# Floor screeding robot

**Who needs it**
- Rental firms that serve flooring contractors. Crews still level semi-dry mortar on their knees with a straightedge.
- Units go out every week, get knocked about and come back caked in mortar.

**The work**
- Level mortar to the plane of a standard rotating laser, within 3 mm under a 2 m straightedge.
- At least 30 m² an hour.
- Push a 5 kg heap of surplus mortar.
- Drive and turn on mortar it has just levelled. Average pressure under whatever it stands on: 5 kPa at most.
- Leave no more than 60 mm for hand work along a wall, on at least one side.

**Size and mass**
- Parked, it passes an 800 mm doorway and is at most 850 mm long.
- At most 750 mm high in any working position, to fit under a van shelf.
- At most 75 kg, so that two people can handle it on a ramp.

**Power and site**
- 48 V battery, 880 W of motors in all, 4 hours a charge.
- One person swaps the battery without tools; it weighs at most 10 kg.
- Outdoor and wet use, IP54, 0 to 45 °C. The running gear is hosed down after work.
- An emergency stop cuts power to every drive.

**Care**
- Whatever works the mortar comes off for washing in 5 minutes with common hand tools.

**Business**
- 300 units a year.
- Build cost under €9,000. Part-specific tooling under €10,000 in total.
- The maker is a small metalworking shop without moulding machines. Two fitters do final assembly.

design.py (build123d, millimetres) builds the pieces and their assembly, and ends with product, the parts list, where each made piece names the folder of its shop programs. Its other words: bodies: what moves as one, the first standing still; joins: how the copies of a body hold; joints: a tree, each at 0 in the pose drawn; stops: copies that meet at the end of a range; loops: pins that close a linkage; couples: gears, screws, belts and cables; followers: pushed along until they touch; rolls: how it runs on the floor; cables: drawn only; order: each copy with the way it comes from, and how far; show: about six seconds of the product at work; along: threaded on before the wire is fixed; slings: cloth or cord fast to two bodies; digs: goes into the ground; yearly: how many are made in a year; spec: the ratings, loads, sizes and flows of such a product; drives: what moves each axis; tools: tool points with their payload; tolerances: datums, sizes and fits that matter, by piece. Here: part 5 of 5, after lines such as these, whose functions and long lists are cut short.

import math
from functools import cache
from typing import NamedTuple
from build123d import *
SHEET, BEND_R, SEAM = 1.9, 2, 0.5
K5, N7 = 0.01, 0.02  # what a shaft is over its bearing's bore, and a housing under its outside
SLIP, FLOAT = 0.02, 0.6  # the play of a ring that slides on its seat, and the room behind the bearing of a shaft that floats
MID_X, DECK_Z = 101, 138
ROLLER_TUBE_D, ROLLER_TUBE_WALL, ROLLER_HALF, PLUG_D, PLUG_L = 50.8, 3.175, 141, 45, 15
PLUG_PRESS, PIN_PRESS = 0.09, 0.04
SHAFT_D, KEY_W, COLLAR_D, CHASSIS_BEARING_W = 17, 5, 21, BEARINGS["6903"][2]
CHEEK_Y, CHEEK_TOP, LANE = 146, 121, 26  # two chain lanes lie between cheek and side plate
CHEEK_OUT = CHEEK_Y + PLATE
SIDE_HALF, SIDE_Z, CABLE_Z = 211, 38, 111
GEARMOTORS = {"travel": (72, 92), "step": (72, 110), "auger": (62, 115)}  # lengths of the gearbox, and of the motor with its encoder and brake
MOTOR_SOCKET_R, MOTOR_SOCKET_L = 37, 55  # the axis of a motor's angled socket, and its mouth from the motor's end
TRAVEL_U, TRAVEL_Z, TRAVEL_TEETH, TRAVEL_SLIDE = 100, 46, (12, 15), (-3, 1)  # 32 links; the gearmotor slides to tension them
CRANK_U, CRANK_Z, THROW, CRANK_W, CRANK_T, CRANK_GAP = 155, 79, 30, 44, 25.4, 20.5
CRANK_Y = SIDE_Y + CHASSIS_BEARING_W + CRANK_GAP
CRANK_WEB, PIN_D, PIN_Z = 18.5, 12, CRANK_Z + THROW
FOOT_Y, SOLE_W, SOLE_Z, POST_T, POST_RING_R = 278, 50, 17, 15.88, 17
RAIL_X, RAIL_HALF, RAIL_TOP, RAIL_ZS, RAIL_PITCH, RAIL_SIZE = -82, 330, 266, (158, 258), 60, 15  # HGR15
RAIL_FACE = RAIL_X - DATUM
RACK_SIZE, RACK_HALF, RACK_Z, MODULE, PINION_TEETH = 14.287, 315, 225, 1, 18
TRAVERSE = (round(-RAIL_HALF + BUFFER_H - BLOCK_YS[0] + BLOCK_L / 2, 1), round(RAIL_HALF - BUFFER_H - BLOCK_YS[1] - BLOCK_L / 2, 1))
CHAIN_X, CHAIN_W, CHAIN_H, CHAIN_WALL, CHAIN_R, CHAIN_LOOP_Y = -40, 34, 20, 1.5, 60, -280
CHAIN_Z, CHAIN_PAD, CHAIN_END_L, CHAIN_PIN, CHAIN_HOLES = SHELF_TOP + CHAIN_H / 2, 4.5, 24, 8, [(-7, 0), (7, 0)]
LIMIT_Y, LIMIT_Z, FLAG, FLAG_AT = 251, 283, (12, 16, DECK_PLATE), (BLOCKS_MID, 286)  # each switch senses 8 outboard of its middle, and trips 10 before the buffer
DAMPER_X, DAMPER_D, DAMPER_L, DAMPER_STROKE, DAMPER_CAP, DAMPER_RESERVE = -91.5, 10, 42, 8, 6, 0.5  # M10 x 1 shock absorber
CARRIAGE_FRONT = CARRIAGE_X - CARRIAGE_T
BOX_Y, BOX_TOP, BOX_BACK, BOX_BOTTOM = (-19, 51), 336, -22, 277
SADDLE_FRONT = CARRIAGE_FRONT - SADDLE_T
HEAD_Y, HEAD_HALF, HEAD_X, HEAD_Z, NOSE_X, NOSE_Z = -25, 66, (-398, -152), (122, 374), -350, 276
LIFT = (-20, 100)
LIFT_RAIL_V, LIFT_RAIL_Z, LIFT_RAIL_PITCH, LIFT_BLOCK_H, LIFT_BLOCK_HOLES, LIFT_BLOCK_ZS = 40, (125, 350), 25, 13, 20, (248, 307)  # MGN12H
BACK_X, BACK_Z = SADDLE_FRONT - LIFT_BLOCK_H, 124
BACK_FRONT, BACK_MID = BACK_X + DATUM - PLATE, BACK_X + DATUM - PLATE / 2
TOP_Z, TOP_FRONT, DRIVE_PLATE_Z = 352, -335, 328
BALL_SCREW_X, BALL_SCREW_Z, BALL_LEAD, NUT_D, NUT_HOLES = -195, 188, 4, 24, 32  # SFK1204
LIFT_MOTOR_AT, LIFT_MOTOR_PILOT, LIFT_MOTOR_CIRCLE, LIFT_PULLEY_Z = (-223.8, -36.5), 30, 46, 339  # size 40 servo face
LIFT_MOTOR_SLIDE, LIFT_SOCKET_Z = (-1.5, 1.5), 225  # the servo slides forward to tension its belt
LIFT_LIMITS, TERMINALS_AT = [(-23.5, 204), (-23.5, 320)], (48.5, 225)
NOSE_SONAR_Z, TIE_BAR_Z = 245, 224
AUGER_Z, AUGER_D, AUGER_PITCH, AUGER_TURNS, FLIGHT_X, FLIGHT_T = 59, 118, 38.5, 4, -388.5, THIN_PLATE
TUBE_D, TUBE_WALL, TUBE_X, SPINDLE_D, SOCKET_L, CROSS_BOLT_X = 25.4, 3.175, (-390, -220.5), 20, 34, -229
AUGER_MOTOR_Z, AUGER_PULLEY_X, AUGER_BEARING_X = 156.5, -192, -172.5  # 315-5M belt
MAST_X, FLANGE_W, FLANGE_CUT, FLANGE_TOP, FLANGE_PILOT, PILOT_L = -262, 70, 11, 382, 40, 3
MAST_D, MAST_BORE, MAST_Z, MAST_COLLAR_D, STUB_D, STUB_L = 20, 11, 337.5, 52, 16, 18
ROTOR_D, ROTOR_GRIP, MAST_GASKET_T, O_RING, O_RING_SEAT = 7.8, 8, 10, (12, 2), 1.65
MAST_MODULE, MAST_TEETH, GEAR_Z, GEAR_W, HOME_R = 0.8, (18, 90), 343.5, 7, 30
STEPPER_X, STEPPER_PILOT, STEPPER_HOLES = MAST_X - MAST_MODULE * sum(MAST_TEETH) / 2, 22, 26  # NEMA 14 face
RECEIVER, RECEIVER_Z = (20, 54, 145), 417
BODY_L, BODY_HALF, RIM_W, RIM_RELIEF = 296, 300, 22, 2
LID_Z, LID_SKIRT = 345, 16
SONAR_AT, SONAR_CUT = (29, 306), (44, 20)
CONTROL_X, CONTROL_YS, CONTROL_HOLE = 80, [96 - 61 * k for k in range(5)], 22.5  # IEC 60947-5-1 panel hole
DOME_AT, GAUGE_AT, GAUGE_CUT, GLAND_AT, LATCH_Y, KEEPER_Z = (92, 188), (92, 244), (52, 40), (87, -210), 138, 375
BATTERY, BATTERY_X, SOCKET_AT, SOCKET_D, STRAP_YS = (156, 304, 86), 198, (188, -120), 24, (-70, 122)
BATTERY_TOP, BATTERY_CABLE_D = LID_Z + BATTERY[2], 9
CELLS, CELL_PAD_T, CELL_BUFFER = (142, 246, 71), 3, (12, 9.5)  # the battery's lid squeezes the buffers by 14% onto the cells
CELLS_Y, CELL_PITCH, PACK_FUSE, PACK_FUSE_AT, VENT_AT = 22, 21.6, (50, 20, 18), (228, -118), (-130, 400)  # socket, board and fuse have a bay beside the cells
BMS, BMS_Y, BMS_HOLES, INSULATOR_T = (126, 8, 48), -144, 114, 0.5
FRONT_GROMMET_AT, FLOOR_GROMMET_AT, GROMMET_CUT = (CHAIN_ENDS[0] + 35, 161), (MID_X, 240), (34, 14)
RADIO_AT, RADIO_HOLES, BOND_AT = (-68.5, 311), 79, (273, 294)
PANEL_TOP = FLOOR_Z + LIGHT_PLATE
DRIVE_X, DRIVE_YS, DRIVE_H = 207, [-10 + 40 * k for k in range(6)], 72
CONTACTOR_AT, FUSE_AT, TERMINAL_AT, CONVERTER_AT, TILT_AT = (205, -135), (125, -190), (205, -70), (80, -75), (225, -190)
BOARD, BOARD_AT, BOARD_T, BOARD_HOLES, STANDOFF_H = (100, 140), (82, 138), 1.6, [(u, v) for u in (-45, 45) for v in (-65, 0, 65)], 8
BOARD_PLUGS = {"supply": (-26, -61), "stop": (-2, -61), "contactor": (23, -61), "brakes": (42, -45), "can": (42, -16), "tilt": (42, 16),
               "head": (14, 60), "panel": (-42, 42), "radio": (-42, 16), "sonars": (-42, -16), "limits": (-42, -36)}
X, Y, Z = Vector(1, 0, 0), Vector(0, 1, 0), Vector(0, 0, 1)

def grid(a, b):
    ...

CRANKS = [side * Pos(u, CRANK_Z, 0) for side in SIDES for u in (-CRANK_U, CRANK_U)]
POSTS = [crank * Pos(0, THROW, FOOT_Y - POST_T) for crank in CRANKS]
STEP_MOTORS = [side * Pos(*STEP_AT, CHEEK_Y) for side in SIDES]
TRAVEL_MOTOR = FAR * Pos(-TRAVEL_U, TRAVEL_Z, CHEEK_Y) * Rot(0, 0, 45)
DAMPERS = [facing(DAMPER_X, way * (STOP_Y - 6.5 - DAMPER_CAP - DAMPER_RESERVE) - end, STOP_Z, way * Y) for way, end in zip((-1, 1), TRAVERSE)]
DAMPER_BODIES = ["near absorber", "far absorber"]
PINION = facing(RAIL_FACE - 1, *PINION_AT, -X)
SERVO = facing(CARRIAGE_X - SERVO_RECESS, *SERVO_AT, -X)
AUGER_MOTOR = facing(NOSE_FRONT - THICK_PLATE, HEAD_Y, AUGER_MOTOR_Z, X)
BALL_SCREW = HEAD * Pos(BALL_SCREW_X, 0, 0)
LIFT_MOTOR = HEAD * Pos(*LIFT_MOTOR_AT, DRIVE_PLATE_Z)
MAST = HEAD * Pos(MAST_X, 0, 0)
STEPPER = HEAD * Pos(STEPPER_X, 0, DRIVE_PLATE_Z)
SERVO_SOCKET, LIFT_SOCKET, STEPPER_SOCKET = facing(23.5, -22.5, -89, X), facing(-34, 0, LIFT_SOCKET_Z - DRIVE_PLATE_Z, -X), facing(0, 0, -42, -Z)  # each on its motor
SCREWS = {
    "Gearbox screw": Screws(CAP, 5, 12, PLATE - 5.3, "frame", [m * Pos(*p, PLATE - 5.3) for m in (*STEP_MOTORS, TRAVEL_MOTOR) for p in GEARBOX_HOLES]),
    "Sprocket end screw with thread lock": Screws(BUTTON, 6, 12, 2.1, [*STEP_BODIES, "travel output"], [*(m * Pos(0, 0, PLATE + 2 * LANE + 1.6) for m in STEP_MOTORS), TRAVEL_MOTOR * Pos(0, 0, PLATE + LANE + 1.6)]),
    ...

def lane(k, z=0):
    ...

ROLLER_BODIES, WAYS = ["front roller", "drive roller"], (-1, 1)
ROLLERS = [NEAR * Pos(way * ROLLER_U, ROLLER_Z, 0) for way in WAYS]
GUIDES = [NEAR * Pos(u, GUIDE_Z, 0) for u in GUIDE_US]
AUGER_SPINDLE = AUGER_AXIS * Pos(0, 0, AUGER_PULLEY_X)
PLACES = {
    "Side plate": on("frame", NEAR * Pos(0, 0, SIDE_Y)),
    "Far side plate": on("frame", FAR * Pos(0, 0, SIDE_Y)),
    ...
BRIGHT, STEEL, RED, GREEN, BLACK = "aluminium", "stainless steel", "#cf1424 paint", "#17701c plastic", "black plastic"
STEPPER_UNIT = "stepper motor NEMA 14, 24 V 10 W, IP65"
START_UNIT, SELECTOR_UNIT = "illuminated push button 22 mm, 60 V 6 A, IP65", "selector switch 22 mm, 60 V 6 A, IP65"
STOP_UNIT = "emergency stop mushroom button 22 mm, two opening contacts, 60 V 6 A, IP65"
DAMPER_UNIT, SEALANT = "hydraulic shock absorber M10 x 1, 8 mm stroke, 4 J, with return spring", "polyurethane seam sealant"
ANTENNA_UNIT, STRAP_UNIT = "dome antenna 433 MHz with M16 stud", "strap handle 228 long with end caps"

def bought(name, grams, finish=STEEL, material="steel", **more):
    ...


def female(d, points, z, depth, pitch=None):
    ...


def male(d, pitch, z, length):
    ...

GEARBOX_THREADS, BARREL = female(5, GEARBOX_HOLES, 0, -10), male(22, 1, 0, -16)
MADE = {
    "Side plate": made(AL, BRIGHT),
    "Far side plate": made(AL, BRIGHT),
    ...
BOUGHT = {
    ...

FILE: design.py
    "Cross bolt nut": {"bought": "ISO7040 M6"},
    "Home magnet": {"bought": "MAGNET 6x3"},
    "Home sensor": bought("Hall home switch M8 x 1, 24 V, IP67", 12, threads=male(8, 1, 14, -32)),
    "Home sensor nut": {"bought": "ISO4035 M8x1"},
    "Receiver stepper": bought(STEPPER_UNIT, 120, BLACK, threads=female(3, grid(STEPPER_HOLES, STEPPER_HOLES), 0, -8)),
    "Receiver stepper rotor": bought(STEPPER_UNIT, 13),
    "Slip ring": bought("capsule slip ring, 6 ways, 2 A, IP54", 22, BLACK, "ABS"),
    "Slip ring rotor": bought("capsule slip ring, 6 ways, 2 A, IP54", 5, BLACK, "ABS"),
    "Rotor sleeve": bought("silicone tube 7.6 x 11.2, 8 long", 0.5, "grey rubber", "silicone"),
    "Receiver O-ring": {"bought": "ORING 12x2"},
    "Clamp lever": bought("clamping lever M6 x 14, stainless", 18, threads=male(6, 1, 14, -14)),
    "Laser receiver": bought("laser level receiver, 50 mm window, 0.5 mm, RS-485, 24 V, IP65", 210, "#38393b plastic", "ABS"),
    "Relief sealant": bought(SEALANT, 0.1, RED, "rubber PU"),
    "Neck clinch nut": {"bought": "CLINCH M5"},
    "Splash clinch nut": {"bought": "CLINCH M4"},
    "Lid clinch nut": {"bought": "CLINCH M4"},
    "Lid spacer": bought("spacer 5.3 x 8 x 3.2", 0.3, BRIGHT, "aluminium"),
    "Front grommet": bought("split oval sealing grommet 34 x 14 for four 6 mm cables, IP65", 3, "black rubber", "rubber EPDM"),
    "Floor grommet": bought("split oval sealing grommet 34 x 14 for three 7 mm cables, IP65", 3, "black rubber", "rubber EPDM"),
    "Carrying handle": bought("bridge handle, 117 mm holes, M6", 55, "#343434 plastic", "PA6-GF30"),
    "Bonding nut": {"bought": "ISO10511 M4"},
    "Legend disc": bought("legend disc 54 for 22 mm controls", 2, "#e8d84a plastic", "PC"),
    "Start button": bought(START_UNIT, 22, "#b5d8b0 plastic", "PC", threads=BARREL),
    "Emergency stop button": bought(STOP_UNIT, 40, "#e01420 plastic", "PC", threads=BARREL),
    "Selector switch": bought(SELECTOR_UNIT, 24, BLACK, "PA6", threads=BARREL),
    "Start contacts": bought(START_UNIT, 30, "grey plastic", "PA6", threads=female(22, [(0, 0)], 0, -15, 1)),
    "Stop contacts": bought(STOP_UNIT, 30, "grey plastic", "PA6", threads=female(22, [(0, 0)], 0, -15, 1)),
    "Selector contacts": bought(SELECTOR_UNIT, 30, "grey plastic", "PA6", threads=female(22, [(0, 0)], 0, -15, 1)),
    "Antenna base": bought(ANTENNA_UNIT, 90, BLACK, "ASA", threads=male(16, 1.5, 0, -12)),
    "Antenna dome": bought(ANTENNA_UNIT, 40, "white plastic", "ASA"),
    "Battery gauge": bought("battery gauge display 48 V, IP65", 30, "#4a4a4a plastic", "PC"),
    "Cable gland": bought("cable gland M16 x 1.5, nickel-plated brass, IP68", 24, "chrome", "brass", threads=male(16, 1.5, 0, -11)),
    "Lid locknut": {"bought": "ISO4035 M16x1.5"},
    "Battery clinch nut": {"bought": "CLINCH M4"},
    "Battery latch": bought("toggle latch with foot, stainless", 25),
    "Rear battery latch": bought("toggle latch with side foot, stainless", 26),
    "Battery sealant": bought(SEALANT, 4, "grey rubber", "rubber PU"),
    "Battery vent": bought("membrane vent 14 on a self-adhesive polyester ring, IP67", 0.1, "white plastic", "PET"),
    "Pack fuse": bought("fuse holder with 40 A 58 V fuse, 2 kA breaking", 35, BLACK, "PA6"),
    "Battery cells": bought("lithium-ion battery pack 13S6P 21700, 48 V 30 Ah, with 14 balance taps and thermistor", 5600, "blue plastic", "lithium-ion cells"),
    "Cell buffer": {"bought": "FOOT 12x9.5"},
    "Protection board": bought("potted battery management board 13S 40 A, with protection and balancing", 110, BRIGHT, "aluminium", threads=female(4, [(way * BMS_HOLES / 2, 0) for way in WAYS], 0, -8)),
    "Battery strap": bought(STRAP_UNIT, 45, BLACK, "PVC"),
    "Strap cap": bought(STRAP_UNIT, 25, "chrome", threads=female(5, [(0, 0)], 0, 8)),
    "Battery socket": bought("panel socket 2+4 poles, 60 V 50 A, with locking lever", 40, BLACK, "PA6", threads=male(SOCKET_D, 1.5, 0, -7)),
    "Socket nut": bought("locknut M24 x 1.5", 4, BLACK, "PA6", threads=female(SOCKET_D, [(0, 0)], 0, 5, 1.5)),
    "Battery plug": bought("angled plug 2+4 poles, 60 V 50 A", 55, "#3a3a3a plastic", "PA6"),
    "Servo drive": bought("servo drive 48 V 10 A, 25 A peak, CANopen, with brake output and dynamic braking", 260, "dark grey paint", "aluminium"),
    "Contactor": bought("DC contactor 60 V 50 A, 24 V coil, with precharge resistor", 190, BLACK, "PA6"),
    "Fuse holder": bought("fuse holder with 30 A 58 V fuse", 45, BLACK, "PA6"),
    "Distribution block": bought("distribution block, 2 poles, 60 V 60 A, with six slow 10 A 58 V branch fuses", 130, "grey plastic", "PA6"),
    "Converter": bought("DC-DC converter 48 V to 24 V 3 A, fused, with remote enable", 240, BRIGHT, "aluminium"),
    "Tilt sensor": bought("two-axis tilt sensor, CAN, 24 V", 60, "blue paint", "aluminium"),
    "Radio": bought("remote control receiver 433 MHz, 24 V, with external antenna", 90, "grey plastic", "ABS", threads=female(4, [(way * RADIO_HOLES / 2, 0) for way in WAYS], 0, 8)),
    "Standoff": bought("hexagon standoff M3 x 8, male and female", 2, "brass", "brass", threads=male(3, 0.5, 0, -4) + female(3, [(0, 0)], STANDOFF_H, -6)),
    "Post bearing inner": bought("double-row angular contact bearing 3001-2RS", 10),
    "Post bearing outer": bought("double-row angular contact bearing 3001-2RS", 21),
    "Guide bearing inner": bought("ball bearing R8-2RS", 6),
    "Guide bearing outer": bought("ball bearing R8-2RS", 15),
    "Screw bearing inner": bought("double-row angular contact bearing 30/8-2RS", 6),
    "Screw bearing outer": bought("double-row angular contact bearing 30/8-2RS", 14),
    **{f"{name} {part}": {"bought": f"BEARING {size}"} for part in ("inner", "outer") for name, size in (
        ("Roller bearing", "6903"), ("Crank bearing", "6903"), ("Pinion bearing", "6001"),
        ("Pinion tail bearing", "6801"), ("Spindle rear bearing", "6004"), ("Spindle front bearing", "6804"), ("Mast bearing", "6804"))},
    **{name: {"bought": f"{s.standard} M{s.d}x{s.length}", "material": "stainless steel 304", "finish": STEEL} for name, s in SCREWS.items()},
}


# ================================================================ what holds, moves and drives
def copies(name, which=None):
    return [f"{name}-{k + 1}" for k in (range(len(PLACES[name])) if which is None else which)]


def joined(how, name, host, hosts=None, which=None):
    """Each copy of a piece with its host; hosts lists the host's copy for each, if it isn't the first for all."""
    names = copies(name, which)
    return [[a, b, how] for a, b in zip(names, copies(host, hosts or [0] * len(names)))]


def seated(name, housing, shaft, housings=None, shafts=None, which=None):
    return joined("press", f"{name} outer", housing, housings, which) + joined("press", f"{name} inner", shaft, shafts, which)


def vector(v):
    return [round(c, 3) + 0 for c in v]


def hinge(name, on_body, place, axis, moves=None, **more):
    return {"name": name, "type": "hinge", "on": on_body, "moves": moves or name, "at": vector(place.position), "axis": vector(axis), **more}


def belted(follows, drive, wheel, driver, band, **more):
    return {"follows": follows, "drive": drive, "between": [wheel, driver], "belt": band, **more}


def drive(joint, unit, moving, rated, peak, speed, k=1, **more):
    return {"joint": joint, "by": [f"{unit}-{k}", f"{unit} {moving}-{k}"], "rated": rated, "peak": peak, "speed": speed, **more}


EACH, PAIRS = (0, 1, 2, 3), (0, 0, 1, 1)
BODIES = {"frame": []}
for piece, places in PLACES.items():
    for copy, (body, _) in zip(copies(piece), places):
        BODIES.setdefault(body, []).append(copy)

JOINS = [
    *joined("press", "Roller stub", "Roller tube", (0, 1, 1, 0)), *joined("glue", "Roller lagging", "Roller tube", (0, 1)),
    *joined("glue", "Guide cap", "Guide tube", PAIRS), *joined("press", "Crank pin", "Crank arm", EACH),
    *seated("Roller bearing", "Cheek plate", "Roller stub", PAIRS, EACH), *joined("press", "Guide bearing outer", "Guide cap", EACH),
    *seated("Crank bearing", "Cheek plate", "Crank shaft", PAIRS, EACH, EACH),  # the crank screw clamps the inner ring of the floating one
    *joined("glue", "Notch grommet", "Cheek plate", [1], [0]), *joined("glue", "Notch grommet", "Far side plate", which=[1]),
    *seated("Post bearing", "Foot post", "Crank pin", EACH, EACH),
    *seated("Pinion bearing", "Carriage plate", "Pinion"), *joined("press", "Pinion tail bearing inner", "Pinion"), *seated("Screw bearing", "Head top", "Ball screw"),
    *joined("press", "Spindle rear bearing inner", "Auger spindle"), *seated("Spindle front bearing", "Nose plate", "Auger spindle"), *seated("Mast bearing", "Mast flange", "Mast spindle"),
    *joined("glue", "Servo pulley", "Traverse servo rotor"), *joined("glue", "Lift pulley", "Lift servo rotor"), *joined("glue", "Auger drive pulley", "Auger gearmotor output"),  # retaining compound; a flat or key takes the torque
    *joined("press", "Saddle dowel", "Carriage plate"), *joined("press", "Hanger dowel", "Hanger"), *joined("press", "Spindle seal", "Nose plate"),
    *joined("glue", "Nose plate", "Hanger"), *joined("glue", "Hanger", "Head back"), *joined("glue", "Spindle felt ring", "Nose plate"),  # flange sealant shuts the auger's belt case
    *joined("glue", "Home magnet", "Mast gear"), *joined("press", "Rotor sleeve", "Mast spindle"), *joined("press", "Rotor sleeve", "Slip ring rotor"), *joined("glue", "Mast gasket", "Head top"),
    *joined("glue", "Relief sealant", "Body"), *joined("glue", "Battery sealant", "Battery case"), *joined("glue", "Battery vent", "Battery case"),
    *joined("glue", "Traverse buffer", "Rail end plate", (0, 1)), *joined("glue", "Lift buffer", "Head back"), *joined("glue", "Switch flag", "Carriage box"),
    *joined("weld", "Auger flight", "Auger tube"), *joined("weld", "Head cover side", "Head cover"), *joined("weld", "Front neck", "Body"), *joined("weld", "Rear neck", "Body"),
    *(join for host in ("Front neck", "Rear neck", "Body") for join in joined("weld", "Short neck", host)),  # the neck is welded tight all round, and its mitres are dressed
    *(join for k, side in enumerate(("Near body side", "Far body side")) for join in (*joined("weld", side, "Body"), *joined("weld", "Short neck", side, which=[k]), *joined("glue", "Sonar", side, which=[k]))),
    *joined("glue", "Sonar", "Head cover", which=(2,)), *joined("glue", "Battery gauge", "Lid"), *joined("glue", "Traverse limit switch", "Body"), *joined("glue", "Radio", "Body"),
    *(join for k, side in enumerate(("Near body side", "Far body side")) for join in joined("glue", "Handle block", side, which=[k])),  # all these are bedded in sealant over their holes
    *joined("press", "Neck clinch nut", "Front neck", which=(0, 1, 3, 4)), *joined("press", "Neck clinch nut", "Rear neck", which=(6, 7)), *joined("press", "Neck clinch nut", "Short neck", (0, 1), (2, 5)),
    *joined("press", "Splash clinch nut", "Splash plate"), *joined("press", "Lid clinch nut", "Lid"), *joined("press", "Battery clinch nut", "Battery lid", which=EACH), *joined("press", "Battery clinch nut", "Battery case", which=(4, 5)),
    *joined("glue", "Cell pad", "Battery case"), *joined("glue", "Cell frame", "Cell pad"), *joined("glue", "Cell buffer", "Battery cells"), *joined("glue", "Cell insulator", "Battery cells"), *joined("glue", "Pack fuse", "Cell frame"),
    *(join for k, bracket in enumerate(("Near battery bracket", "Far battery bracket")) for pad in ("Tray liner", "Tray buffer") for join in joined("glue", pad, bracket, which=[k])),
    *joined("press", "Battery plug", "Battery socket"),  # it is pushed in by hand, and the socket's lever locks it
    *(["Drag chain-1", end, "snap"] for end in copies("Chain end")),
]
JOINTS = [
    hinge("travel", "frame", ROLLERS[1], Y, "drive roller"), hinge("travel output", "frame", TRAVEL_MOTOR, Y), hinge("front roller", "frame", ROLLERS[0], Y),
    hinge("front guide", "frame", GUIDES[0], Y), hinge("rear guide", "frame", GUIDES[1], Y),
    *(joint for side, motor, front, rear in (("near", 0, 0, 1), ("far", 1, 3, 2)) for joint in (
        hinge(f"{side} step", "frame", CRANKS[front], Y, f"{side} front crank"), hinge(f"{side} step output", "frame", STEP_MOTORS[motor], Y),
        hinge(f"{side} rear crank", "frame", CRANKS[rear], Y), hinge(f"{side} foot", f"{side} front crank", POSTS[front], Y))),
    {"name": "traverse", "type": "slide", "on": "frame", "moves": "carriage", "at": [RAIL_X, HEAD_Y, RAIL_ZS[1]], "axis": [0, 1, 0], "range": list(TRAVERSE)},
    hinge("pinion", "carriage", PINION, X), hinge("traverse rotor", "carriage", SERVO, X),
    *({"name": name, "type": "slide", "on": "carriage", "moves": name, "at": vector(place.position), "axis": [0, -way, 0], "range": [0, DAMPER_STROKE]} for name, place, way in zip(DAMPER_BODIES, DAMPERS, WAYS)),
    {"name": "lift", "type": "slide", "on": "carriage", "moves": "head", "at": [BACK_X, HEAD_Y, LIFT_BLOCK_ZS[0]], "axis": [0, 0, 1], "range": list(LIFT)},
    hinge("ball screw", "head", BALL_SCREW * Pos(0, 0, TOP_Z), Z), hinge("lift rotor", "head", LIFT_MOTOR, Z),
    hinge("auger", "head", AUGER_SPINDLE, X), hinge("auger output", "head", AUGER_MOTOR, X),
    hinge("receiver", "head", MAST * Pos(0, 0, FLANGE_TOP), Z), hinge("receiver rotor", "head", STEPPER, Z),
]
COUPLES = [
    belted("travel output", "travel", "Travel sprocket-1", "Roller sprocket-1", "Travel chain-1", ratio=TRAVEL_TEETH[1] / TRAVEL_TEETH[0]),
    belted("front roller", "travel", "Roller lagging-1", "Roller lagging-2", "Track-1"),
    belted("front guide", "travel", "Guide tube-1", "Roller lagging-2", "Track-1"), belted("rear guide", "travel", "Guide tube-2", "Roller lagging-2", "Track-1"),
    belted("near step output", "near step", "Step sprocket-1", "Crank sprocket-1", "Long step chain-1", ratio=1), belted("near rear crank", "near step output", "Crank sprocket-2", "Step sprocket-2", "Short step chain-1", ratio=1),
    belted("far step output", "far step", "Step sprocket-3", "Crank sprocket-4", "Short step chain-2", ratio=1), belted("far rear crank", "far step output", "Crank sprocket-3", "Step sprocket-4", "Long step chain-2", ratio=1),
    {"follows": "pinion", "drive": "traverse", "ratio": 360 / (math.pi * MODULE * PINION_TEETH), "between": ["Pinion-1", "Rack-1"]},
    belted("traverse rotor", "pinion", "Servo pulley-1", "Pinion pulley-1", "Traverse belt-1"),
    {"follows": "ball screw", "drive": "lift", "ratio": 360 / BALL_LEAD, "between": ["Ball screw-1", "Ball nut-1"], "unit": True},
    belted("lift rotor", "ball screw", "Lift pulley-1", "Screw pulley-1", "Lift belt-1"),  # the screw's pulley is keyed, and its nut clamps it between shoulder and bearing
    belted("auger output", "auger", "Auger drive pulley-1", "Spindle pulley-1", "Auger belt-1"),
    {"follows": "receiver rotor", "drive": "receiver", "ratio": -MAST_TEETH[1] / MAST_TEETH[0], "between": ["Mast pinion-1", "Mast gear-1"]},
]
DRIVES = [
    drive("travel", "Travel gearmotor", "output", 13, 32, 540),  # 0.48 N m x 25 x 15/12 x 0.88; 17 m/min; at the peak 1400 N in a chain that is allowed 1950
    drive("near step", "Step gearmotor", "output", 14, 35, 180, brake=True), drive("far step", "Step gearmotor", "output", 14, 35, 180, 2, brake=True),  # 0.19 N m x 100 x 0.75; at the peak 1760 N in the chain
    drive("traverse", "Traverse servo", "rotor", 275, 500, 500),  # 0.64 N m x 64/15 x 0.92 on a radius of 9
    drive("lift", "Lift servo", "rotor", 500, 1200, 50, brake=True),  # 0.32 N m x 24/20 x 0.85 on a lead of 4
    drive("auger", "Auger gearmotor", "output", 8, 20, 1800),  # 0.95 N m x 10 x 0.88; 300 rpm
    drive("receiver", "Receiver stepper", "rotor", 0.4, 0.5, 180),  # 0.1 N m x 90/18 x 0.85; 30 rpm
]


# ================================================================ order of assembly
def put(names, way, travel):
    return [{"put": [names] if isinstance(names, str) else names, "from": vector(way), "travel": travel}]


def lead(names, *moves):
    return [{"put": [names] if isinstance(names, str) else names, "path": [list(move) for move in moves]}]


def fit(name, which=None, way=Z, travel=60, also=None):
    """Brings each copy in from a way given in its own axes; copies that come from one side share a step. also is the other part of a bought unit."""
    steps = {}
    for k in range(len(PLACES[name])) if which is None else which:
        side = (Location((0, 0, 0), PLACES[name][k][1].orientation) * Pos(way)).position
        steps.setdefault(tuple(vector(side)), []).extend(copies(name, [k]) + (copies(also, [k]) if also else []))
    return [step for side, names in steps.items() for step in put(names, side, travel)]


def press(name, which=None, way=Z, travel=60):
    return fit(f"{name} outer", which, way, travel, f"{name} inner")


def screw(name, which=None):
    return fit(name, which, Z, SCREWS[name].length + 5)


def lay(name, how="wound"):
    """A chain is closed by its connecting link. A belt is looped over the pulleys' free ends with its motor slid in, and the motor is then drawn back."""
    return [{"put": [copy], "in_place": how} for copy in copies(name)]


def group(name, first, *steps):
    return [{"group": name, "steps": [{"put": [first]}, *(step for some in steps for step in some)]}]


def side_module(k):
    ends = (2 * k, 2 * k + 1)
    travel = [*fit("Travel gearmotor", None, -Z, also="Travel gearmotor output"), *screw("Gearbox screw", range(8, 12))] if k else []
    return group(f"cheek {k + 1}", f"Cheek plate-{k + 1}", fit("Step gearmotor", [k], -Z, 80, "Step gearmotor output"), screw("Gearbox screw", range(4 * k, 4 * k + 4)), travel,
                 press("Roller bearing", ends), press("Crank bearing", ends), fit("Crank shaft", ends, -Z, 130))


def roller(k):
    return group(f"roller {k + 1}", f"Roller tube-{k + 1}", fit("Roller lagging", [k], Z, 300), fit("Roller stub", (k, 3 - k)))


def guide_roller(k):
    ends = (2 * k, 2 * k + 1)
    return group(f"guide {k + 1}", f"Guide tube-{k + 1}", fit("Guide cap", ends), press("Guide bearing", ends[1:]), fit("Guide sleeve", [k], Z, 450), press("Guide bearing", ends[:1]),
                 fit(("Front axle", "Rear axle")[k], None, Z, 450), fit("Guide collar", ends))


def chain_shoe(k):
    return [*group(f"shoe {k + 1}", f"Chain shoe-{k + 1}", screw("Shoe jack bolt with thread lock", [k])), *put(f"@shoe {k + 1}", (-Y, Y)[k // 2], 70)]


def absorber(k):
    return [*group(f"absorber {k + 1}", f"Absorber block-{k + 1}", fit("Shock absorber", [k], also="Shock absorber rod"), fit("Absorber lock nut", [k])), *put(f"@absorber {k + 1}", X, 40)]


def crank(k):
    return [*group(f"crank {k + 1}", f"Crank arm-{k + 1}", fit("Crank pin", [k])), *put(f"@crank {k + 1}", (-Y, Y)[k // 2], 40)]


def foot(k):
    ends = (2 * k, 2 * k + 1)
    return [*group(f"foot {k + 1}", f"Foot sole-{k + 1}", fit("Foot post", ends, Y), screw("Sole screw", range(4 * k, 4 * k + 4)), press("Post bearing", ends), fit("Post ring", ends), screw("Post ring screw", range(12 * k, 12 * k + 12))),
            *put(f"@foot {k + 1}", (-Y, Y)[k], 80)]


def in_turn(*steps):
    return [step for some in steps for step in some]


ORDER = in_turn(
    # running gear
    side_module(1), [{"put": ["@cheek 2"]}], roller(0), put("@roller 1", -Y, 80), roller(1), put("@roller 2", -Y, 80), fit("Cross bar"), side_module(0), put("@cheek 1", -Y, 80),
    fit("Bed bracket"), screw("Bed bracket screw"), fit("Slider bed", way=-Z), screw("Bed screw"),
    *map(chain_shoe, EACH), fit("Slot washer", range(8)), screw("Shoe screw"),
    fit("Shaft spacer", (1, 2, 4, 5, 6), travel=120), fit("Sprocket key", way=Y, travel=10), fit("Crank sprocket", travel=120), fit("Shaft spacer", (0, 3), travel=100), fit("Roller sprocket"),
    fit("Travel sprocket"), fit("Step sprocket", (0, 2)), fit("Step sprocket", (1, 3)), fit("Sprocket washer"), screw("Sprocket end screw with thread lock"), *map(lay, ("Travel chain", "Long step chain", "Short step chain")),
    fit("Edge wheel"), fit("Shaft washer", EACH), screw("Wheel screw with thread lock"), fit("Frame spacer"), press("Crank bearing", (4, 5, 6, 7)),
    fit("Far side plate", travel=80), screw("Tie screw", (2, 3)), fit("Notch grommet", way=Y), guide_roller(0), put("@guide 1", -X, 60), guide_roller(1), put("@guide 2", X, 60),
    lay("Track"),  # it is limp; its V-guides pass while the rear guide roller is drawn out to the side
    fit("Side plate", travel=80), screw("Tie screw", (0, 1)), screw("Axle screw"),
    fit("Near bracket"), fit("Far bracket"), screw("Bracket bolt"), screw("Take-up screw with thread lock"),
    group("guard", "Front guard-1", fit("Scraper"), fit("Scraper bar"), screw("Scraper screw"), fit("Side wiper", way=-Z), screw("Wiper bolt"), fit("Wiper nut")), put("@guard", -X, 60), screw("Guard screw"),
    # stepping feet
    fit("Crank spacer"), fit("Crank key", way=Y, travel=10), *map(crank, EACH), fit("Shaft washer", (4, 5, 6, 7)), screw("Crank screw with thread lock"), foot(0), foot(1), fit("Pin washer"), screw("Pin screw with thread lock"),
    # deck and rail frame
    fit("Deck"),
    group("rail frame", "Chain shelf-1", fit("Rail plate", way=-Z), screw("Rail plate screw"), put(copies("Front handle"), -Z, 60), screw("Front handle screw"), fit("Chain end", [0]), screw("Chain foot screw"), put("Gusset-2", Z, 130),
          put("Gusset-1", Z, 130), screw("Gusset screw"), fit("Traverse rail"), screw("Rail screw"), fit("Rack"), screw("Rack screw"), fit("Stop washer"), screw("Stop screw")),
    put("@rail frame", Z, 60), screw("Shelf screw"), put(copies("Traverse block", (1, 3)), -Y, 420), put(copies("Traverse block", (0, 2)), -Y, 340),
    *(in_turn(group(f"end {k + 1}", f"Rail end plate-{k + 1}", fit("Traverse buffer", [k], -Z)), put(f"@end {k + 1}", way * Y, 30)) for k, way in enumerate(WAYS)), screw("End plate screw"),
    # carriage
    group("carriage", "Carriage plate-1", press("Pinion bearing", way=-Z), fit("Pinion", way=-Z), fit("Traverse servo", way=-Z, also="Traverse servo rotor"), screw("Servo screw"), fit("Servo pulley"),
          fit("Saddle dowel", way=-Z), fit("Grease nipple"), fit("Rack brush"), absorber(0), absorber(1), screw("Absorber block screw")),
    put("@carriage", -X, 150), screw("Block screw"), fit("Carriage box", travel=90), fit("Switch flag"), screw("Box top screw"), screw("Box side screw"), fit("Chain end", [1], travel=80), screw("Chain head screw"),
    put("Drag chain-1", -Y, 400),
    fit("Pinion key", way=Y, travel=10), fit("Pinion pulley"), lay("Traverse belt"), press("Pinion tail bearing"),
    group("saddle", "Saddle-1", fit("Lift block", way=-Z), screw("Lift block screw")), put("@saddle", -X, 40), screw("Saddle screw"),
    # head
    group("drive plate", "Drive plate-1", fit("Lift servo", way=-Z, also="Lift servo rotor"), fit("Lift motor washer"), screw("Lift motor screw"), fit("Lift pulley"), fit("Receiver stepper", way=-Z, also="Receiver stepper rotor"),
          screw("Stepper screw"), fit("Mast pinion"), screw("Pinion grub screw with thread lock"), fit("Slip ring", way=-Z, also="Slip ring rotor"), screw("Slip ring screw"), fit("Rotor sleeve"),
          fit("Home sensor", way=-Z), fit("Home sensor nut", travel=30), fit("Drive pillar"), lay("Lift belt")),  # the belt waits on the motor's pulley until the ball screw's comes up through it
    group("mast", "Head top-1", press("Screw bearing"), group("flange", "Mast flange-1", press("Mast bearing", [1]), fit("Mast spacer")), put("@flange", Z, 30), screw("Flange screw"), fit("Mast gasket"),
          group("mast spindle", "Mast spindle-1", press("Mast bearing", [0], -Z)), put("@mast spindle", Z, 60),  # a split shim under the collar drives the upper outer ring, and a sleeve backs the lower inner ring
          group("gear", "Mast gear-1", fit("Home magnet")), put("@gear", -Z, 40), screw("Gear grub screw with thread lock"), put("@drive plate", -Z, 40), screw("Pillar screw")),
    group("auger motor", "Motor plate-1", fit("Auger gearmotor", way=-Z, also="Auger gearmotor output"), screw("Auger gearbox screw"), fit("Auger drive pulley")),
    group("nose", "Nose plate-1", press("Spindle front bearing", [0]), press("Spindle front bearing", [1]), fit("Auger spindle", travel=80),  # a sleeve through the seal's bore backs the inner rings
          fit("Spindle seal", way=-Z), fit("Spindle felt ring", way=-Z), put("@auger motor", -X, 40),
          fit("Slot washer", range(8, 12), travel=15), screw("Motor plate screw"), fit("Spindle key", way=Y, travel=10), fit("Spindle pulley"), lay("Auger belt"), press("Spindle rear bearing")),
    group("hanger", "Hanger-1", fit("Hanger dowel", way=-Z), put("@nose", -X, 50), screw("Nose screw")),
    group("head", "Head back-1", fit("Lift rail"), screw("Lift rail screw"), fit("Lift limit switch"), fit("Head terminals"), screw("Lift limit screw"), put(copies("Lift buffer"), X, 20),
          put("@hanger", -X, 50), screw("Hanger screw"),
          group("nut", "Nut arm-1", fit("Ball nut", also="Ball screw", travel=170), screw("Ball nut screw"), fit("Screw key", way=Y, travel=10), fit("Screw pulley")), put("@nut", -X, 70),
          put("@mast", Z, 160), screw("Top plate screw"), fit("Screw nut with thread lock"), fit("Bearing cap"), screw("Bearing cap screw"),
          fit("Near head frame"), fit("Far head frame"), put("Head tie bar-1", -X, 30), screw("Head frame screw"),
          group("splash plate", "Splash plate-1", fit("Splash clinch nut", travel=15)), lead("@splash plate", (0, 0, -22), (-220, 0, 0)), screw("Splash plate screw")),
    put("@head", Z, 330), screw("Arm screw"), put("Wear plate-1", -Y, 20), put("Wear plate-2", Y, 20), screw("Wear plate bolt with thread lock"),
    group("cover", "Head cover-1", put("Head cover side-1", -Y, 20), put("Head cover side-2", Y, 20)), put("@cover", Z, 300), screw("Cover screw"), fit("Sonar", [2]),
    fit("Receiver holder"), fit("Clamp lever"), fit("Receiver O-ring"), fit("Laser receiver"), screw("Receiver grub screw"),
    group("auger", "Auger tube-1", *(fit("Auger flight", [k], -Z, 200) for k in reversed(range(len(PLACES["Auger flight"]))))), put("@auger", -X, 60), screw("Cross bolt"), fit("Cross bolt nut", travel=15),
    # body, lid and battery
    group("neck 1", "Front neck-1", fit("Neck clinch nut", (0, 1, 3, 4))), group("neck 4", "Rear neck-1", fit("Neck clinch nut", (6, 7))), *(group(f"neck {k + 2}", f"Short neck-{k + 1}", fit("Neck clinch nut", [3 * k + 2])) for k in (0, 1)),
    group("body", "Body-1", put("Near body side-1", -Y, 40), put("Far body side-1", Y, 40), *(put(name, Z, 30) for name in ("@neck 1", "@neck 4", "@neck 2", "@neck 3")), lay("Relief sealant", "poured"),
          fit("Front grommet", travel=20), fit("Floor grommet", travel=20), fit("Sonar", (0, 1)), fit("Traverse limit switch"), lead(copies("Limit switch screw", (1, 2)), (60, 0, 0), (0, 0, 100)),
          lead("Limit switch screw-1", (60, 0, 0), (0, 30, 0), (0, 0, 100)), lead("Limit switch screw-4", (60, 0, 0), (0, -30, 0), (0, 0, 100)), lead("Radio-1", (60, 0, 0), (0, 0, 100)), screw("Radio screw"), screw("Bonding screw"),
          *(lead(f"Bonding nut-{k + 1}", (0, -way * 40, 0), (-40, 0, 0), (0, 0, 100)) for k, way in enumerate(WAYS))),
    put("@body", Z, 200),
    group("panel", "Electrical plate-1", *map(fit, ("Servo drive", "Contactor", "Fuse holder", "Distribution block", "Converter", "Tilt sensor")), screw("Unit screw"), fit("Standoff"), fit("Controller board"), screw("Board screw")),
    put("@panel", Z, 220), screw("Panel screw"), screw("Deck screw"), *(lead(f"Handle block-{k + 1}", (-30, -way * 30, 0), (0, 0, 220)) for k, way in enumerate(WAYS)), screw("Handle block screw"), fit("Carrying handle"), screw("Handle screw"),
    group("lid", "Lid-1", fit("Lid clinch nut"), fit("Legend disc"), *map(fit, ("Start button", "Emergency stop button", "Selector switch")), *(fit(f"{name} contacts", way=-Z) for name in ("Start", "Stop", "Selector")),
          fit("Battery gauge"), fit("Near battery bracket"), fit("Far battery bracket"), screw("Tray screw", EACH), fit("Tray liner"), fit("Tray buffer"), fit("Antenna base", also="Antenna dome"), fit("Cable gland"), fit("Lid locknut")),
    fit("Lid gasket"), fit("Lid spacer"), put("@lid", Z, 80), screw("Lid screw"),
    group("battery lid", "Battery lid-1", fit("Battery clinch nut", EACH, travel=15), fit("Battery socket"), fit("Socket nut"), put(["Battery strap-1", *copies("Strap cap")], Z, 20), screw("Strap screw"),
          fit("Protection board", way=-Z), screw("Protection board screw")),
    group("battery", "Battery case-1", fit("Battery clinch nut", (4, 5), travel=15), screw("Keeper screw"), fit("Battery vent"), *(fit(name, travel=100) for name in ("Cell pad", "Cell frame", "Pack fuse")),
          group("pack", "Battery cells-1", fit("Cell insulator"), fit("Cell buffer", way=-Z)), put("@pack", Z, 100),
          put("@battery lid", Z, 60), screw("Battery lid screw"), lay("Battery sealant", "poured")),  # the leads are plugged in while the lid is held above the case
    put("@battery", Z, 60), fit("Battery latch", way=-X, travel=15), screw("Tray screw", [4]), fit("Rear battery latch", way=-X, travel=25), screw("Rear latch screw"), fit("Battery plug"),
)

# ================================================================ cables but for the battery's
# Red and green leads, and the minus leads beside the red ones, are single cores; every other cable holds all the cores of its unit, both supply leads among them.
# Battery: plus -> pack fuse (40 A) -> socket; minus -> protection board -> socket. A 16-core harness brings the 14 cell taps and the thermistor to the board,
#   and a 4-core lead its state to the socket's signal poles. What runs from case to lid has a plug and a loop that lets the lid be raised 60.
# 48 V, 30 A: socket and plug -> battery cable (2 x 4 mm2, thin wall) -> fuse (30 A) -> contactor (50 A) -> distribution block, with a slow 10 A fuse for each branch (2 x 1 mm2)
#   -> six servo drives (25 A peak each). The minus core goes straight to the distribution block, which is bonded to the body at that one place.
# 24 V, 3 A: fuse -> converter, enabled by the power switch (the nearest selector) -> controller board, which makes its own 5 V (0.5 A) and 3.3 V (0.3 A).
# Drives 1 to 6 feed the traverse, auger, lift, travel, near step and far step motors. One thin-wall hybrid cable to each motor holds its three phases (0.75 mm2),
#   its encoder and, for the lift and the two step motors, the brake. It ends in a keyed plug, and is laid ready-made into the split grommets and the opened drag chain.
#   The drives share the CAN bus and a 24 V brake supply from the board.
# Stop: the mushroom button's two contacts feed the contactor's coil and the brake supply, which also gives the stepper's driver its motor current, so that pressing it cuts all drives and sets all brakes;
#   a drive without supply shorts its motor's windings, which stops the traverse and keeps it from running down a slope.
#   The board switches both outputs as well, and only after the start button has been pressed.
# The head's signal cable holds the stepper's four phases from the board's driver, 24 V, RS-485 for the receiver (through the slip ring) and the nose sonar,
#   and the inputs of the two lift limit switches and the home sensor. Side sonars: RS-485. Tilt sensor: CAN. Radio: serial port, coax to the antenna.
#   Traverse limit switches, start button and the other two selectors: 24 V inputs. The gauge reads the battery at the converter's fused input.
def cable(d, *corners, finish="black rubber"):
    """Straight runs between corners (x, y, z), with a bend at each; a body's name among them says what carries the corners after it."""
    points, body = [], "frame"
    for corner in corners:
        if isinstance(corner, str):
            body = corner
        else:
            points.append((body, Vector(corner)))
    runs = [b - a for (_, a), (_, b) in zip(points, points[1:])]
    ways = [run.normalized() for run in runs]
    halves = [0, *(math.tan(math.radians(a.get_angle(b)) / 2) for a, b in zip(ways, ways[1:])), 0]
    through = [(*points[0], ways[0])]
    for k, (body, p) in enumerate(points[1:-1], 1):
        reach = min(3.2 * d * max(halves[k], 1), *(0.98 * runs[i].length * halves[k] / (halves[i] + halves[i + 1]) for i in (k - 1, k)))
        through += [(body, p - ways[k - 1] * reach, ways[k - 1]), (body, p + ways[k] * reach, ways[k])]
    through.append((*points[-1], ways[-1]))
    return {"d": d, "finish": finish, "through": [[body, vector(p), vector(way)] for body, p, way in through]}


def arch(d, a, b, top, **more):
    """From one terminal up or down, across at the height top, and down or up to the other."""
    return cable(d, a, (*a[:2], top), (*b[:2], top), b, **more)


def terminal(at, height, u=0, v=0):
    return at[0] + u, at[1] + v, PANEL_TOP + height + 8


def drive_terminal(k, u, v=0):
    return terminal((DRIVE_X, DRIVE_YS[k]), DRIVE_H, u, v)


def plug(name, v=0):
    return BOARD_AT[0] + BOARD_PLUGS[name][0], BOARD_AT[1] + BOARD_PLUGS[name][1] + v, PANEL_TOP + STANDOFF_H + BOARD_T + 1


def contact(k, u=0):
    return CONTROL_X + u, CONTROL_YS[k], LID_Z - SHEET - 42


def at_socket(motor, kind, before=0):
    """The mouth of a gearmotor's socket, or a point in line before it."""
    return tuple((motor * Pos(0, MOTOR_SOCKET_R, MOTOR_SOCKET_L - sum(GEARMOTORS[kind]) + before)).position)


def in_battery(d, *corners, finish):
    """A lead in the bay beside the cells; corners are (x, y, height over the case's underside)."""
    return cable(d, *((x, y, LID_Z + z) for x, y, z in corners), finish=finish)


def to_chassis(k, top, *to_motor):
    """From a drive through the floor, and over the far cheek into the track's loop."""
    x, y, start = MID_X + 9 * (4 - k), FLOOR_GROMMET_AT[1], drive_terminal(k, -30)
    return cable(7, start, (*start[:2], top), (x, y, top), (x, y, CABLE_Z), *to_motor)


def through_chain(k, start, top, *beyond):
    """Through the front wall and the drag chain to the carriage; the four cables lie side by side."""
    x, y, z = CHAIN_X + 7 * (1.5 - k), FRONT_GROMMET_AT[0] + 7 * (k - 1.5), CHAIN_Z + 0.5
    loop, upper = CHAIN_R * math.tan(math.pi / 8), z + 2 * CHAIN_R
    return cable(6, start, (*start[:2], top), (24, y, top), (24, y, z), (x, y, z), (x, CHAIN_LOOP_Y - loop, z), (x, CHAIN_LOOP_Y - CHAIN_R, z + CHAIN_R - loop),
                 (x, CHAIN_LOOP_Y - CHAIN_R, z + CHAIN_R + loop), (x, CHAIN_LOOP_Y - loop, upper), "carriage", *beyond)


def to_head(k, start, top, *beyond):
    """On from the chain, beside the traverse servo, into the head. It is tied to the nut arm, and hangs from there in a loop that outlasts the lift."""
    x, y, z, upper = CHAIN_X + 7 * (1.5 - k), BOX_Y[0] + 6, 323 - 7 * k, CHAIN_Z + 0.5 + 2 * CHAIN_R
    return through_chain(k, start, top, (x, y + 2, upper), (x - 29 + 5 * k, y, z + 3 * k + 1), (CARRIAGE_FRONT - 4, y, z), (SADDLE_FRONT, HEAD_Y + 20, z), (BALL_SCREW_X - 8 * (3 - k), HEAD_Y + 20, z), "head", *beyond)


def in_head(start, *corners):
    """A lead from the head's terminals; corners are (x, v, z)."""
    return cable(4, "head", *((x, HEAD_Y + v, z) for x, v, z in ((BACK_FRONT - 14, TERMINALS_AT[0] + start[0], TERMINALS_AT[1] + start[1]), *corners)), finish="grey rubber")


PLUG_Z, GREY = BATTERY_TOP + 25, {"finish": "grey rubber"}
PACK_END, BMS_FACE, SOCKET_END = CELLS_Y - CELLS[1] / 2, BMS_Y + BMS[1] / 2, BATTERY[2] - 7
CABLES = [
    cable(BATTERY_CABLE_D, (SOCKET_AT[0] - 36, SOCKET_AT[1], PLUG_Z), (95, -128, PLUG_Z + 6), (42, -155, PLUG_Z + 6), (34, -188, 422), (*GLAND_AT, 385), (*GLAND_AT, 280), (FUSE_AT[0] - 12, FUSE_AT[1], 230), terminal(FUSE_AT, 22, -12)),
    cable(3.7, (FUSE_AT[0] - 12, FUSE_AT[1], 215), (FUSE_AT[0] - 12, -150, 205), (TERMINAL_AT[0] - 18, TERMINAL_AT[1] - 3, 215), terminal(TERMINAL_AT, 25, -18, -3)),  # its minus core
    in_battery(4, (246, PACK_END, 71), (246, PACK_FUSE_AT[1], 71), (246, PACK_FUSE_AT[1], 29), finish="red rubber"),
    in_battery(4, (210, -113, 29), (210, -113, 44), (150, -110, 20), (150, -112, 56), (192, SOCKET_AT[1], 56), (192, SOCKET_AT[1], SOCKET_END), finish="red rubber"),
    in_battery(4, (136, PACK_END, 71), (136, -116, 71), (136, -116, 16), (150, BMS_Y, 16), (150, BMS_Y, 36), finish="black rubber"),
    in_battery(4, (184, BMS_FACE, 62), (184, -124, 62), (184, -124, SOCKET_END), finish="black rubber"),
    in_battery(6, (260, PACK_END, 71), (260, -118, 71), (264, -118, 16), (264, BMS_Y, 16), (222, BMS_Y, 16), (222, BMS_Y, 36), **GREY),  # cell taps and thermistor
    in_battery(3, (193, BMS_FACE, 66), (193, -127, 66), (193, -127, SOCKET_END), **GREY),
    arch(7, terminal(FUSE_AT, 22, 16), terminal(CONTACTOR_AT, 55, -9), 250, finish="red rubber"),
    arch(7, terminal(CONTACTOR_AT, 55, 9), terminal(TERMINAL_AT, 25, 6, -3), 250, finish="red rubber"),
    *(arch(5, terminal(TERMINAL_AT, 25, 12 * k - 30, 3), drive_terminal(k, 30), 255 + 7 * k, **GREY) for k in range(6)),
    cable(4, (TERMINAL_AT[0] + 40, TERMINAL_AT[1], PANEL_TOP + 18), (BOND_AT[0] + 7, TERMINAL_AT[1], PANEL_TOP + 18), (BOND_AT[0], -240, BOND_AT[1]), (BOND_AT[0], 8 - BODY_HALF, BOND_AT[1]), finish="green rubber"),
    arch(4, terminal(FUSE_AT, 22, 8), terminal(CONVERTER_AT, 28, -16, -3), 225, finish="red rubber"), arch(4, terminal(TERMINAL_AT, 25, -30, -3), terminal(CONVERTER_AT, 28, -16, 3), 228),
    arch(5, terminal(CONVERTER_AT, 28, 16), plug("supply"), 215, **GREY),
    to_chassis(3, 275, (MID_X + 9, 115, CABLE_Z), (MID_X + 75, 112, 92), (MID_X + TRAVEL_U + 26, 105, 88), *(at_socket(TRAVEL_MOTOR, "travel", k) for k in (25, 0))),
    to_chassis(4, 266, (MID_X, 60, CABLE_Z), (MID_X - 6, -50, 92), *(at_socket(STEP_MOTORS[0], "step", k) for k in (31, 0))),
    to_chassis(5, 257, (MID_X - 9, 115, CABLE_Z), *(at_socket(STEP_MOTORS[1], "step", k) for k in (35, 0))),
    through_chain(0, drive_terminal(0, -30), 255, (CHAIN_X + 10.5, -20, CHAIN_Z + 0.5 + 2 * CHAIN_R), tuple((SERVO * SERVO_SOCKET).position)),
    to_head(1, drive_terminal(1, -30), 262, (-255, HEAD_Y + 18, 226), *(at_socket(AUGER_MOTOR, "auger", k) for k in (45, 0))),
    to_head(2, drive_terminal(2, -30), 269, (-245, HEAD_Y + 36, 245), (-290, HEAD_Y + 10, 238), (-285, HEAD_Y + LIFT_MOTOR_AT[1], LIFT_SOCKET_Z), tuple((LIFT_MOTOR * LIFT_SOCKET).position)),
    to_head(3, plug("head"), 230, (-215, HEAD_Y + 38, 282), (-275, HEAD_Y + 32, 282), (-275, HEAD_Y + 44, TERMINALS_AT[1] + 17), (BACK_FRONT - 14, HEAD_Y + TERMINALS_AT[0], TERMINALS_AT[1] + 17)),
    in_head((-6, -18), (-222, 41, 207), (-222, LIFT_LIMITS[0][0], 200), (BACK_FRONT - 8, LIFT_LIMITS[0][0], 196)),
    in_head((-2, -18), (-228, 45, 207), (-228, -6, 200), (-185, -48, 196), (-180, -48, 312), (BACK_FRONT - 4, LIFT_LIMITS[1][0] - 5, 312)),
    in_head((6, -18), (-340, 53, 207), (-350, 0, NOSE_SONAR_Z), (HEAD_X[0] + 16, 0, NOSE_SONAR_Z)),
    in_head((6, -10), (STEPPER_X, 53, 215), (STEPPER_X, 0, 265), (STEPPER_X, 0, DRIVE_PLATE_Z + STEPPER_SOCKET.position.Z)),
    in_head((6, -2), (-280, 53, 223), (-280, 20, 265), (MAST_X, 0, 280), (MAST_X, 0, DRIVE_PLATE_Z - 28)),
    in_head((6, 6), (-272, 53, 231), (-272, 45, 280), (MAST_X, HOME_R, 292), (MAST_X, HOME_R, DRIVE_PLATE_Z - 22)),
    cable(4, "receiver", (MAST_X, HEAD_Y, MAST_Z + ROTOR_GRIP), (MAST_X, HEAD_Y, RECEIVER_Z), **GREY),
    arch(4, plug("stop"), contact(1), 245, **GREY), arch(4, plug("contactor"), terminal(CONTACTOR_AT, 47, 0, 14), 238, **GREY),
    arch(4, plug("brakes"), drive_terminal(0, 0, -3), 250, **GREY), arch(4, plug("can"), drive_terminal(5, 0, 3), 250, **GREY),
    *(arch(4, drive_terminal(k, 0, 3), drive_terminal(k + 1, 0, -3), 248, **GREY) for k in range(5)),
    cable(4, plug("tilt"), (*plug("tilt")[:2], 200), (135, -150, 200), (*TILT_AT, 200), terminal(TILT_AT, 18), **GREY),
    arch(5, plug("panel"), contact(0, -8), 280, **GREY), arch(4, contact(0, 8), contact(2, -8), 284, **GREY), arch(4, contact(2, 8), contact(3, -8), 280, **GREY),
    arch(4, terminal(CONVERTER_AT, 28, -24), (*GAUGE_AT, LID_Z - 14), 268, **GREY), arch(4, contact(4, 8), terminal(CONVERTER_AT, 28, -8), 260, **GREY),
    arch(4, plug("radio"), (12, RADIO_AT[0] + 30, RADIO_AT[1] - 40), 245, **GREY),
    cable(3, (SHEET + 20, RADIO_AT[0] + 35, 295), (45, RADIO_AT[0] + 35, 295), (45, DOME_AT[1], 295), (*DOME_AT, 295), (*DOME_AT, LID_Z - 12)),
    *(cable(4, plug("sonars", 3 * way), (*plug("sonars", 3 * way)[:2], 222), (SONAR_AT[0] + 6, way * 235, 222), (SONAR_AT[0] + 6, way * 235, SONAR_AT[1]), (SONAR_AT[0] + 6, way * (BODY_HALF - 16), SONAR_AT[1]), **GREY) for way in WAYS),
    *(cable(4, plug("limits", 3 * way), (*plug("limits", 3 * way)[:2], 208), (50, way * LIMIT_Y, 208), (50, way * LIMIT_Y, LIMIT_Z), (0, way * LIMIT_Y, LIMIT_Z), **GREY) for way in WAYS),
]


def finely(*seats):
    """A turned piece whose seats, each (diameter, z), are held within 0.007."""
    return {"general": "ISO 2768-mK", "features": [{"at": [d / 2, 0, z], "size": [-0.007, 0.007]} for d, z in seats]}


TOLERANCES = {
    "Roller stub": finely((SHAFT_D + K5, CHEEK_OUT - 3 - ROLLER_HALF), (SHAFT_D - SLIP, lane(0.5) - ROLLER_HALF)),
    "Crank shaft": finely((SHAFT_D + K5, 3), (SHAFT_D - SLIP, 2 * LANE + 10)),
    "Crank pin": finely((PIN_D + PIN_PRESS, -12), (PIN_D + K5, FOOT_Y - 4 - CRANK_Y - CRANK_T)),
    "Pinion": finely((12 + K5, RAIL_FACE - CARRIAGE_FRONT - 5)),
    "Auger spindle": finely((SPINDLE_D + K5, -6), (SPINDLE_D + K5, AUGER_BEARING_X + 6 - AUGER_PULLEY_X)),
    "Mast spindle": finely((MAST_D + K5, -4)),
}

# Every screw that has no lock nut is set with thread lock; those that pass the walls of the body or the battery get sealant as well.
product = {
    "name": "Floor screeding robot",
    "yearly": 300,
    "pieces": {**{name: {"folder": name.lower().replace(" ", "_"), **piece} for name, piece in MADE.items()}, **BOUGHT},
    "bodies": BODIES,
    "joins": JOINS,
    "joints": JOINTS,
    "stops": [*({"joint": "traverse", "at": at, "between": [f"Traverse block-{k}", f"Traverse buffer-{k}"]} for k, at in zip((1, 2), TRAVERSE)),
              *({"joint": "lift", "at": at, "between": [f"Lift buffer-{k}", "Nut arm-1"]} for k, at in zip((2, 1), LIFT))],
    "loops": [{"between": [f"{side} foot", f"{side} rear crank"], "at": vector(POSTS[k].position), "axis": [0, 1, 0]} for side, k in (("near", 1), ("far", 2))],
    "couples": COUPLES,
    "followers": [{"joint": name, "between": [f"Shock absorber rod-{k}", f"Stop screw-{k}"], "toward": -1} for k, name in enumerate(DAMPER_BODIES, 1)],
    "drives": DRIVES,
    "slings": [["Drag chain-1", "frame", "carriage"]],
    "rolls": {"along": [-1, 0, 0], "wheels": [["travel", "Roller lagging-2"], ["front roller", "Roller lagging-1"]], "driven_by": "travel"},  # the rollers run in the track, not on the floor
    "tools": [{"on": "Auger tube-1", "at": [sum(TUBE_X) / 2, HEAD_Y, AUGER_Z], "payload_kg": 5}],
    "digs": copies("Auger flight"),
    "cables": CABLES,
    "tolerances": TOLERANCES,
    "order": ORDER,
    "show": [{"move": {"lift": 45, "receiver": 180}, "seconds": 1},
             {"move": {"traverse": -240}, "seconds": 0.6},
             {"move": {"lift": 2, "auger": -1080}, "seconds": 0.9},
             {"move": {"traverse": 0, "auger": -5040}, "seconds": 2.2, "steady": True},
             {"move": {"lift": 45, "travel": -280, "auger": -5760}, "seconds": 0.9},
             {"move": {"traverse": 260, "near step": 60, "far step": -60}, "seconds": 0.9}],
    # IP54 holds for the body and the battery. The head is a splash cover, open to the rear, over sealed units.
    "spec": {"size": [700, 710, 550], "grams": 65000, "volts": 48, "watts": 880, "ip": 54, "run_hours": 4, "use": "outdoor, wet", "celsius": [0, 45]},
}
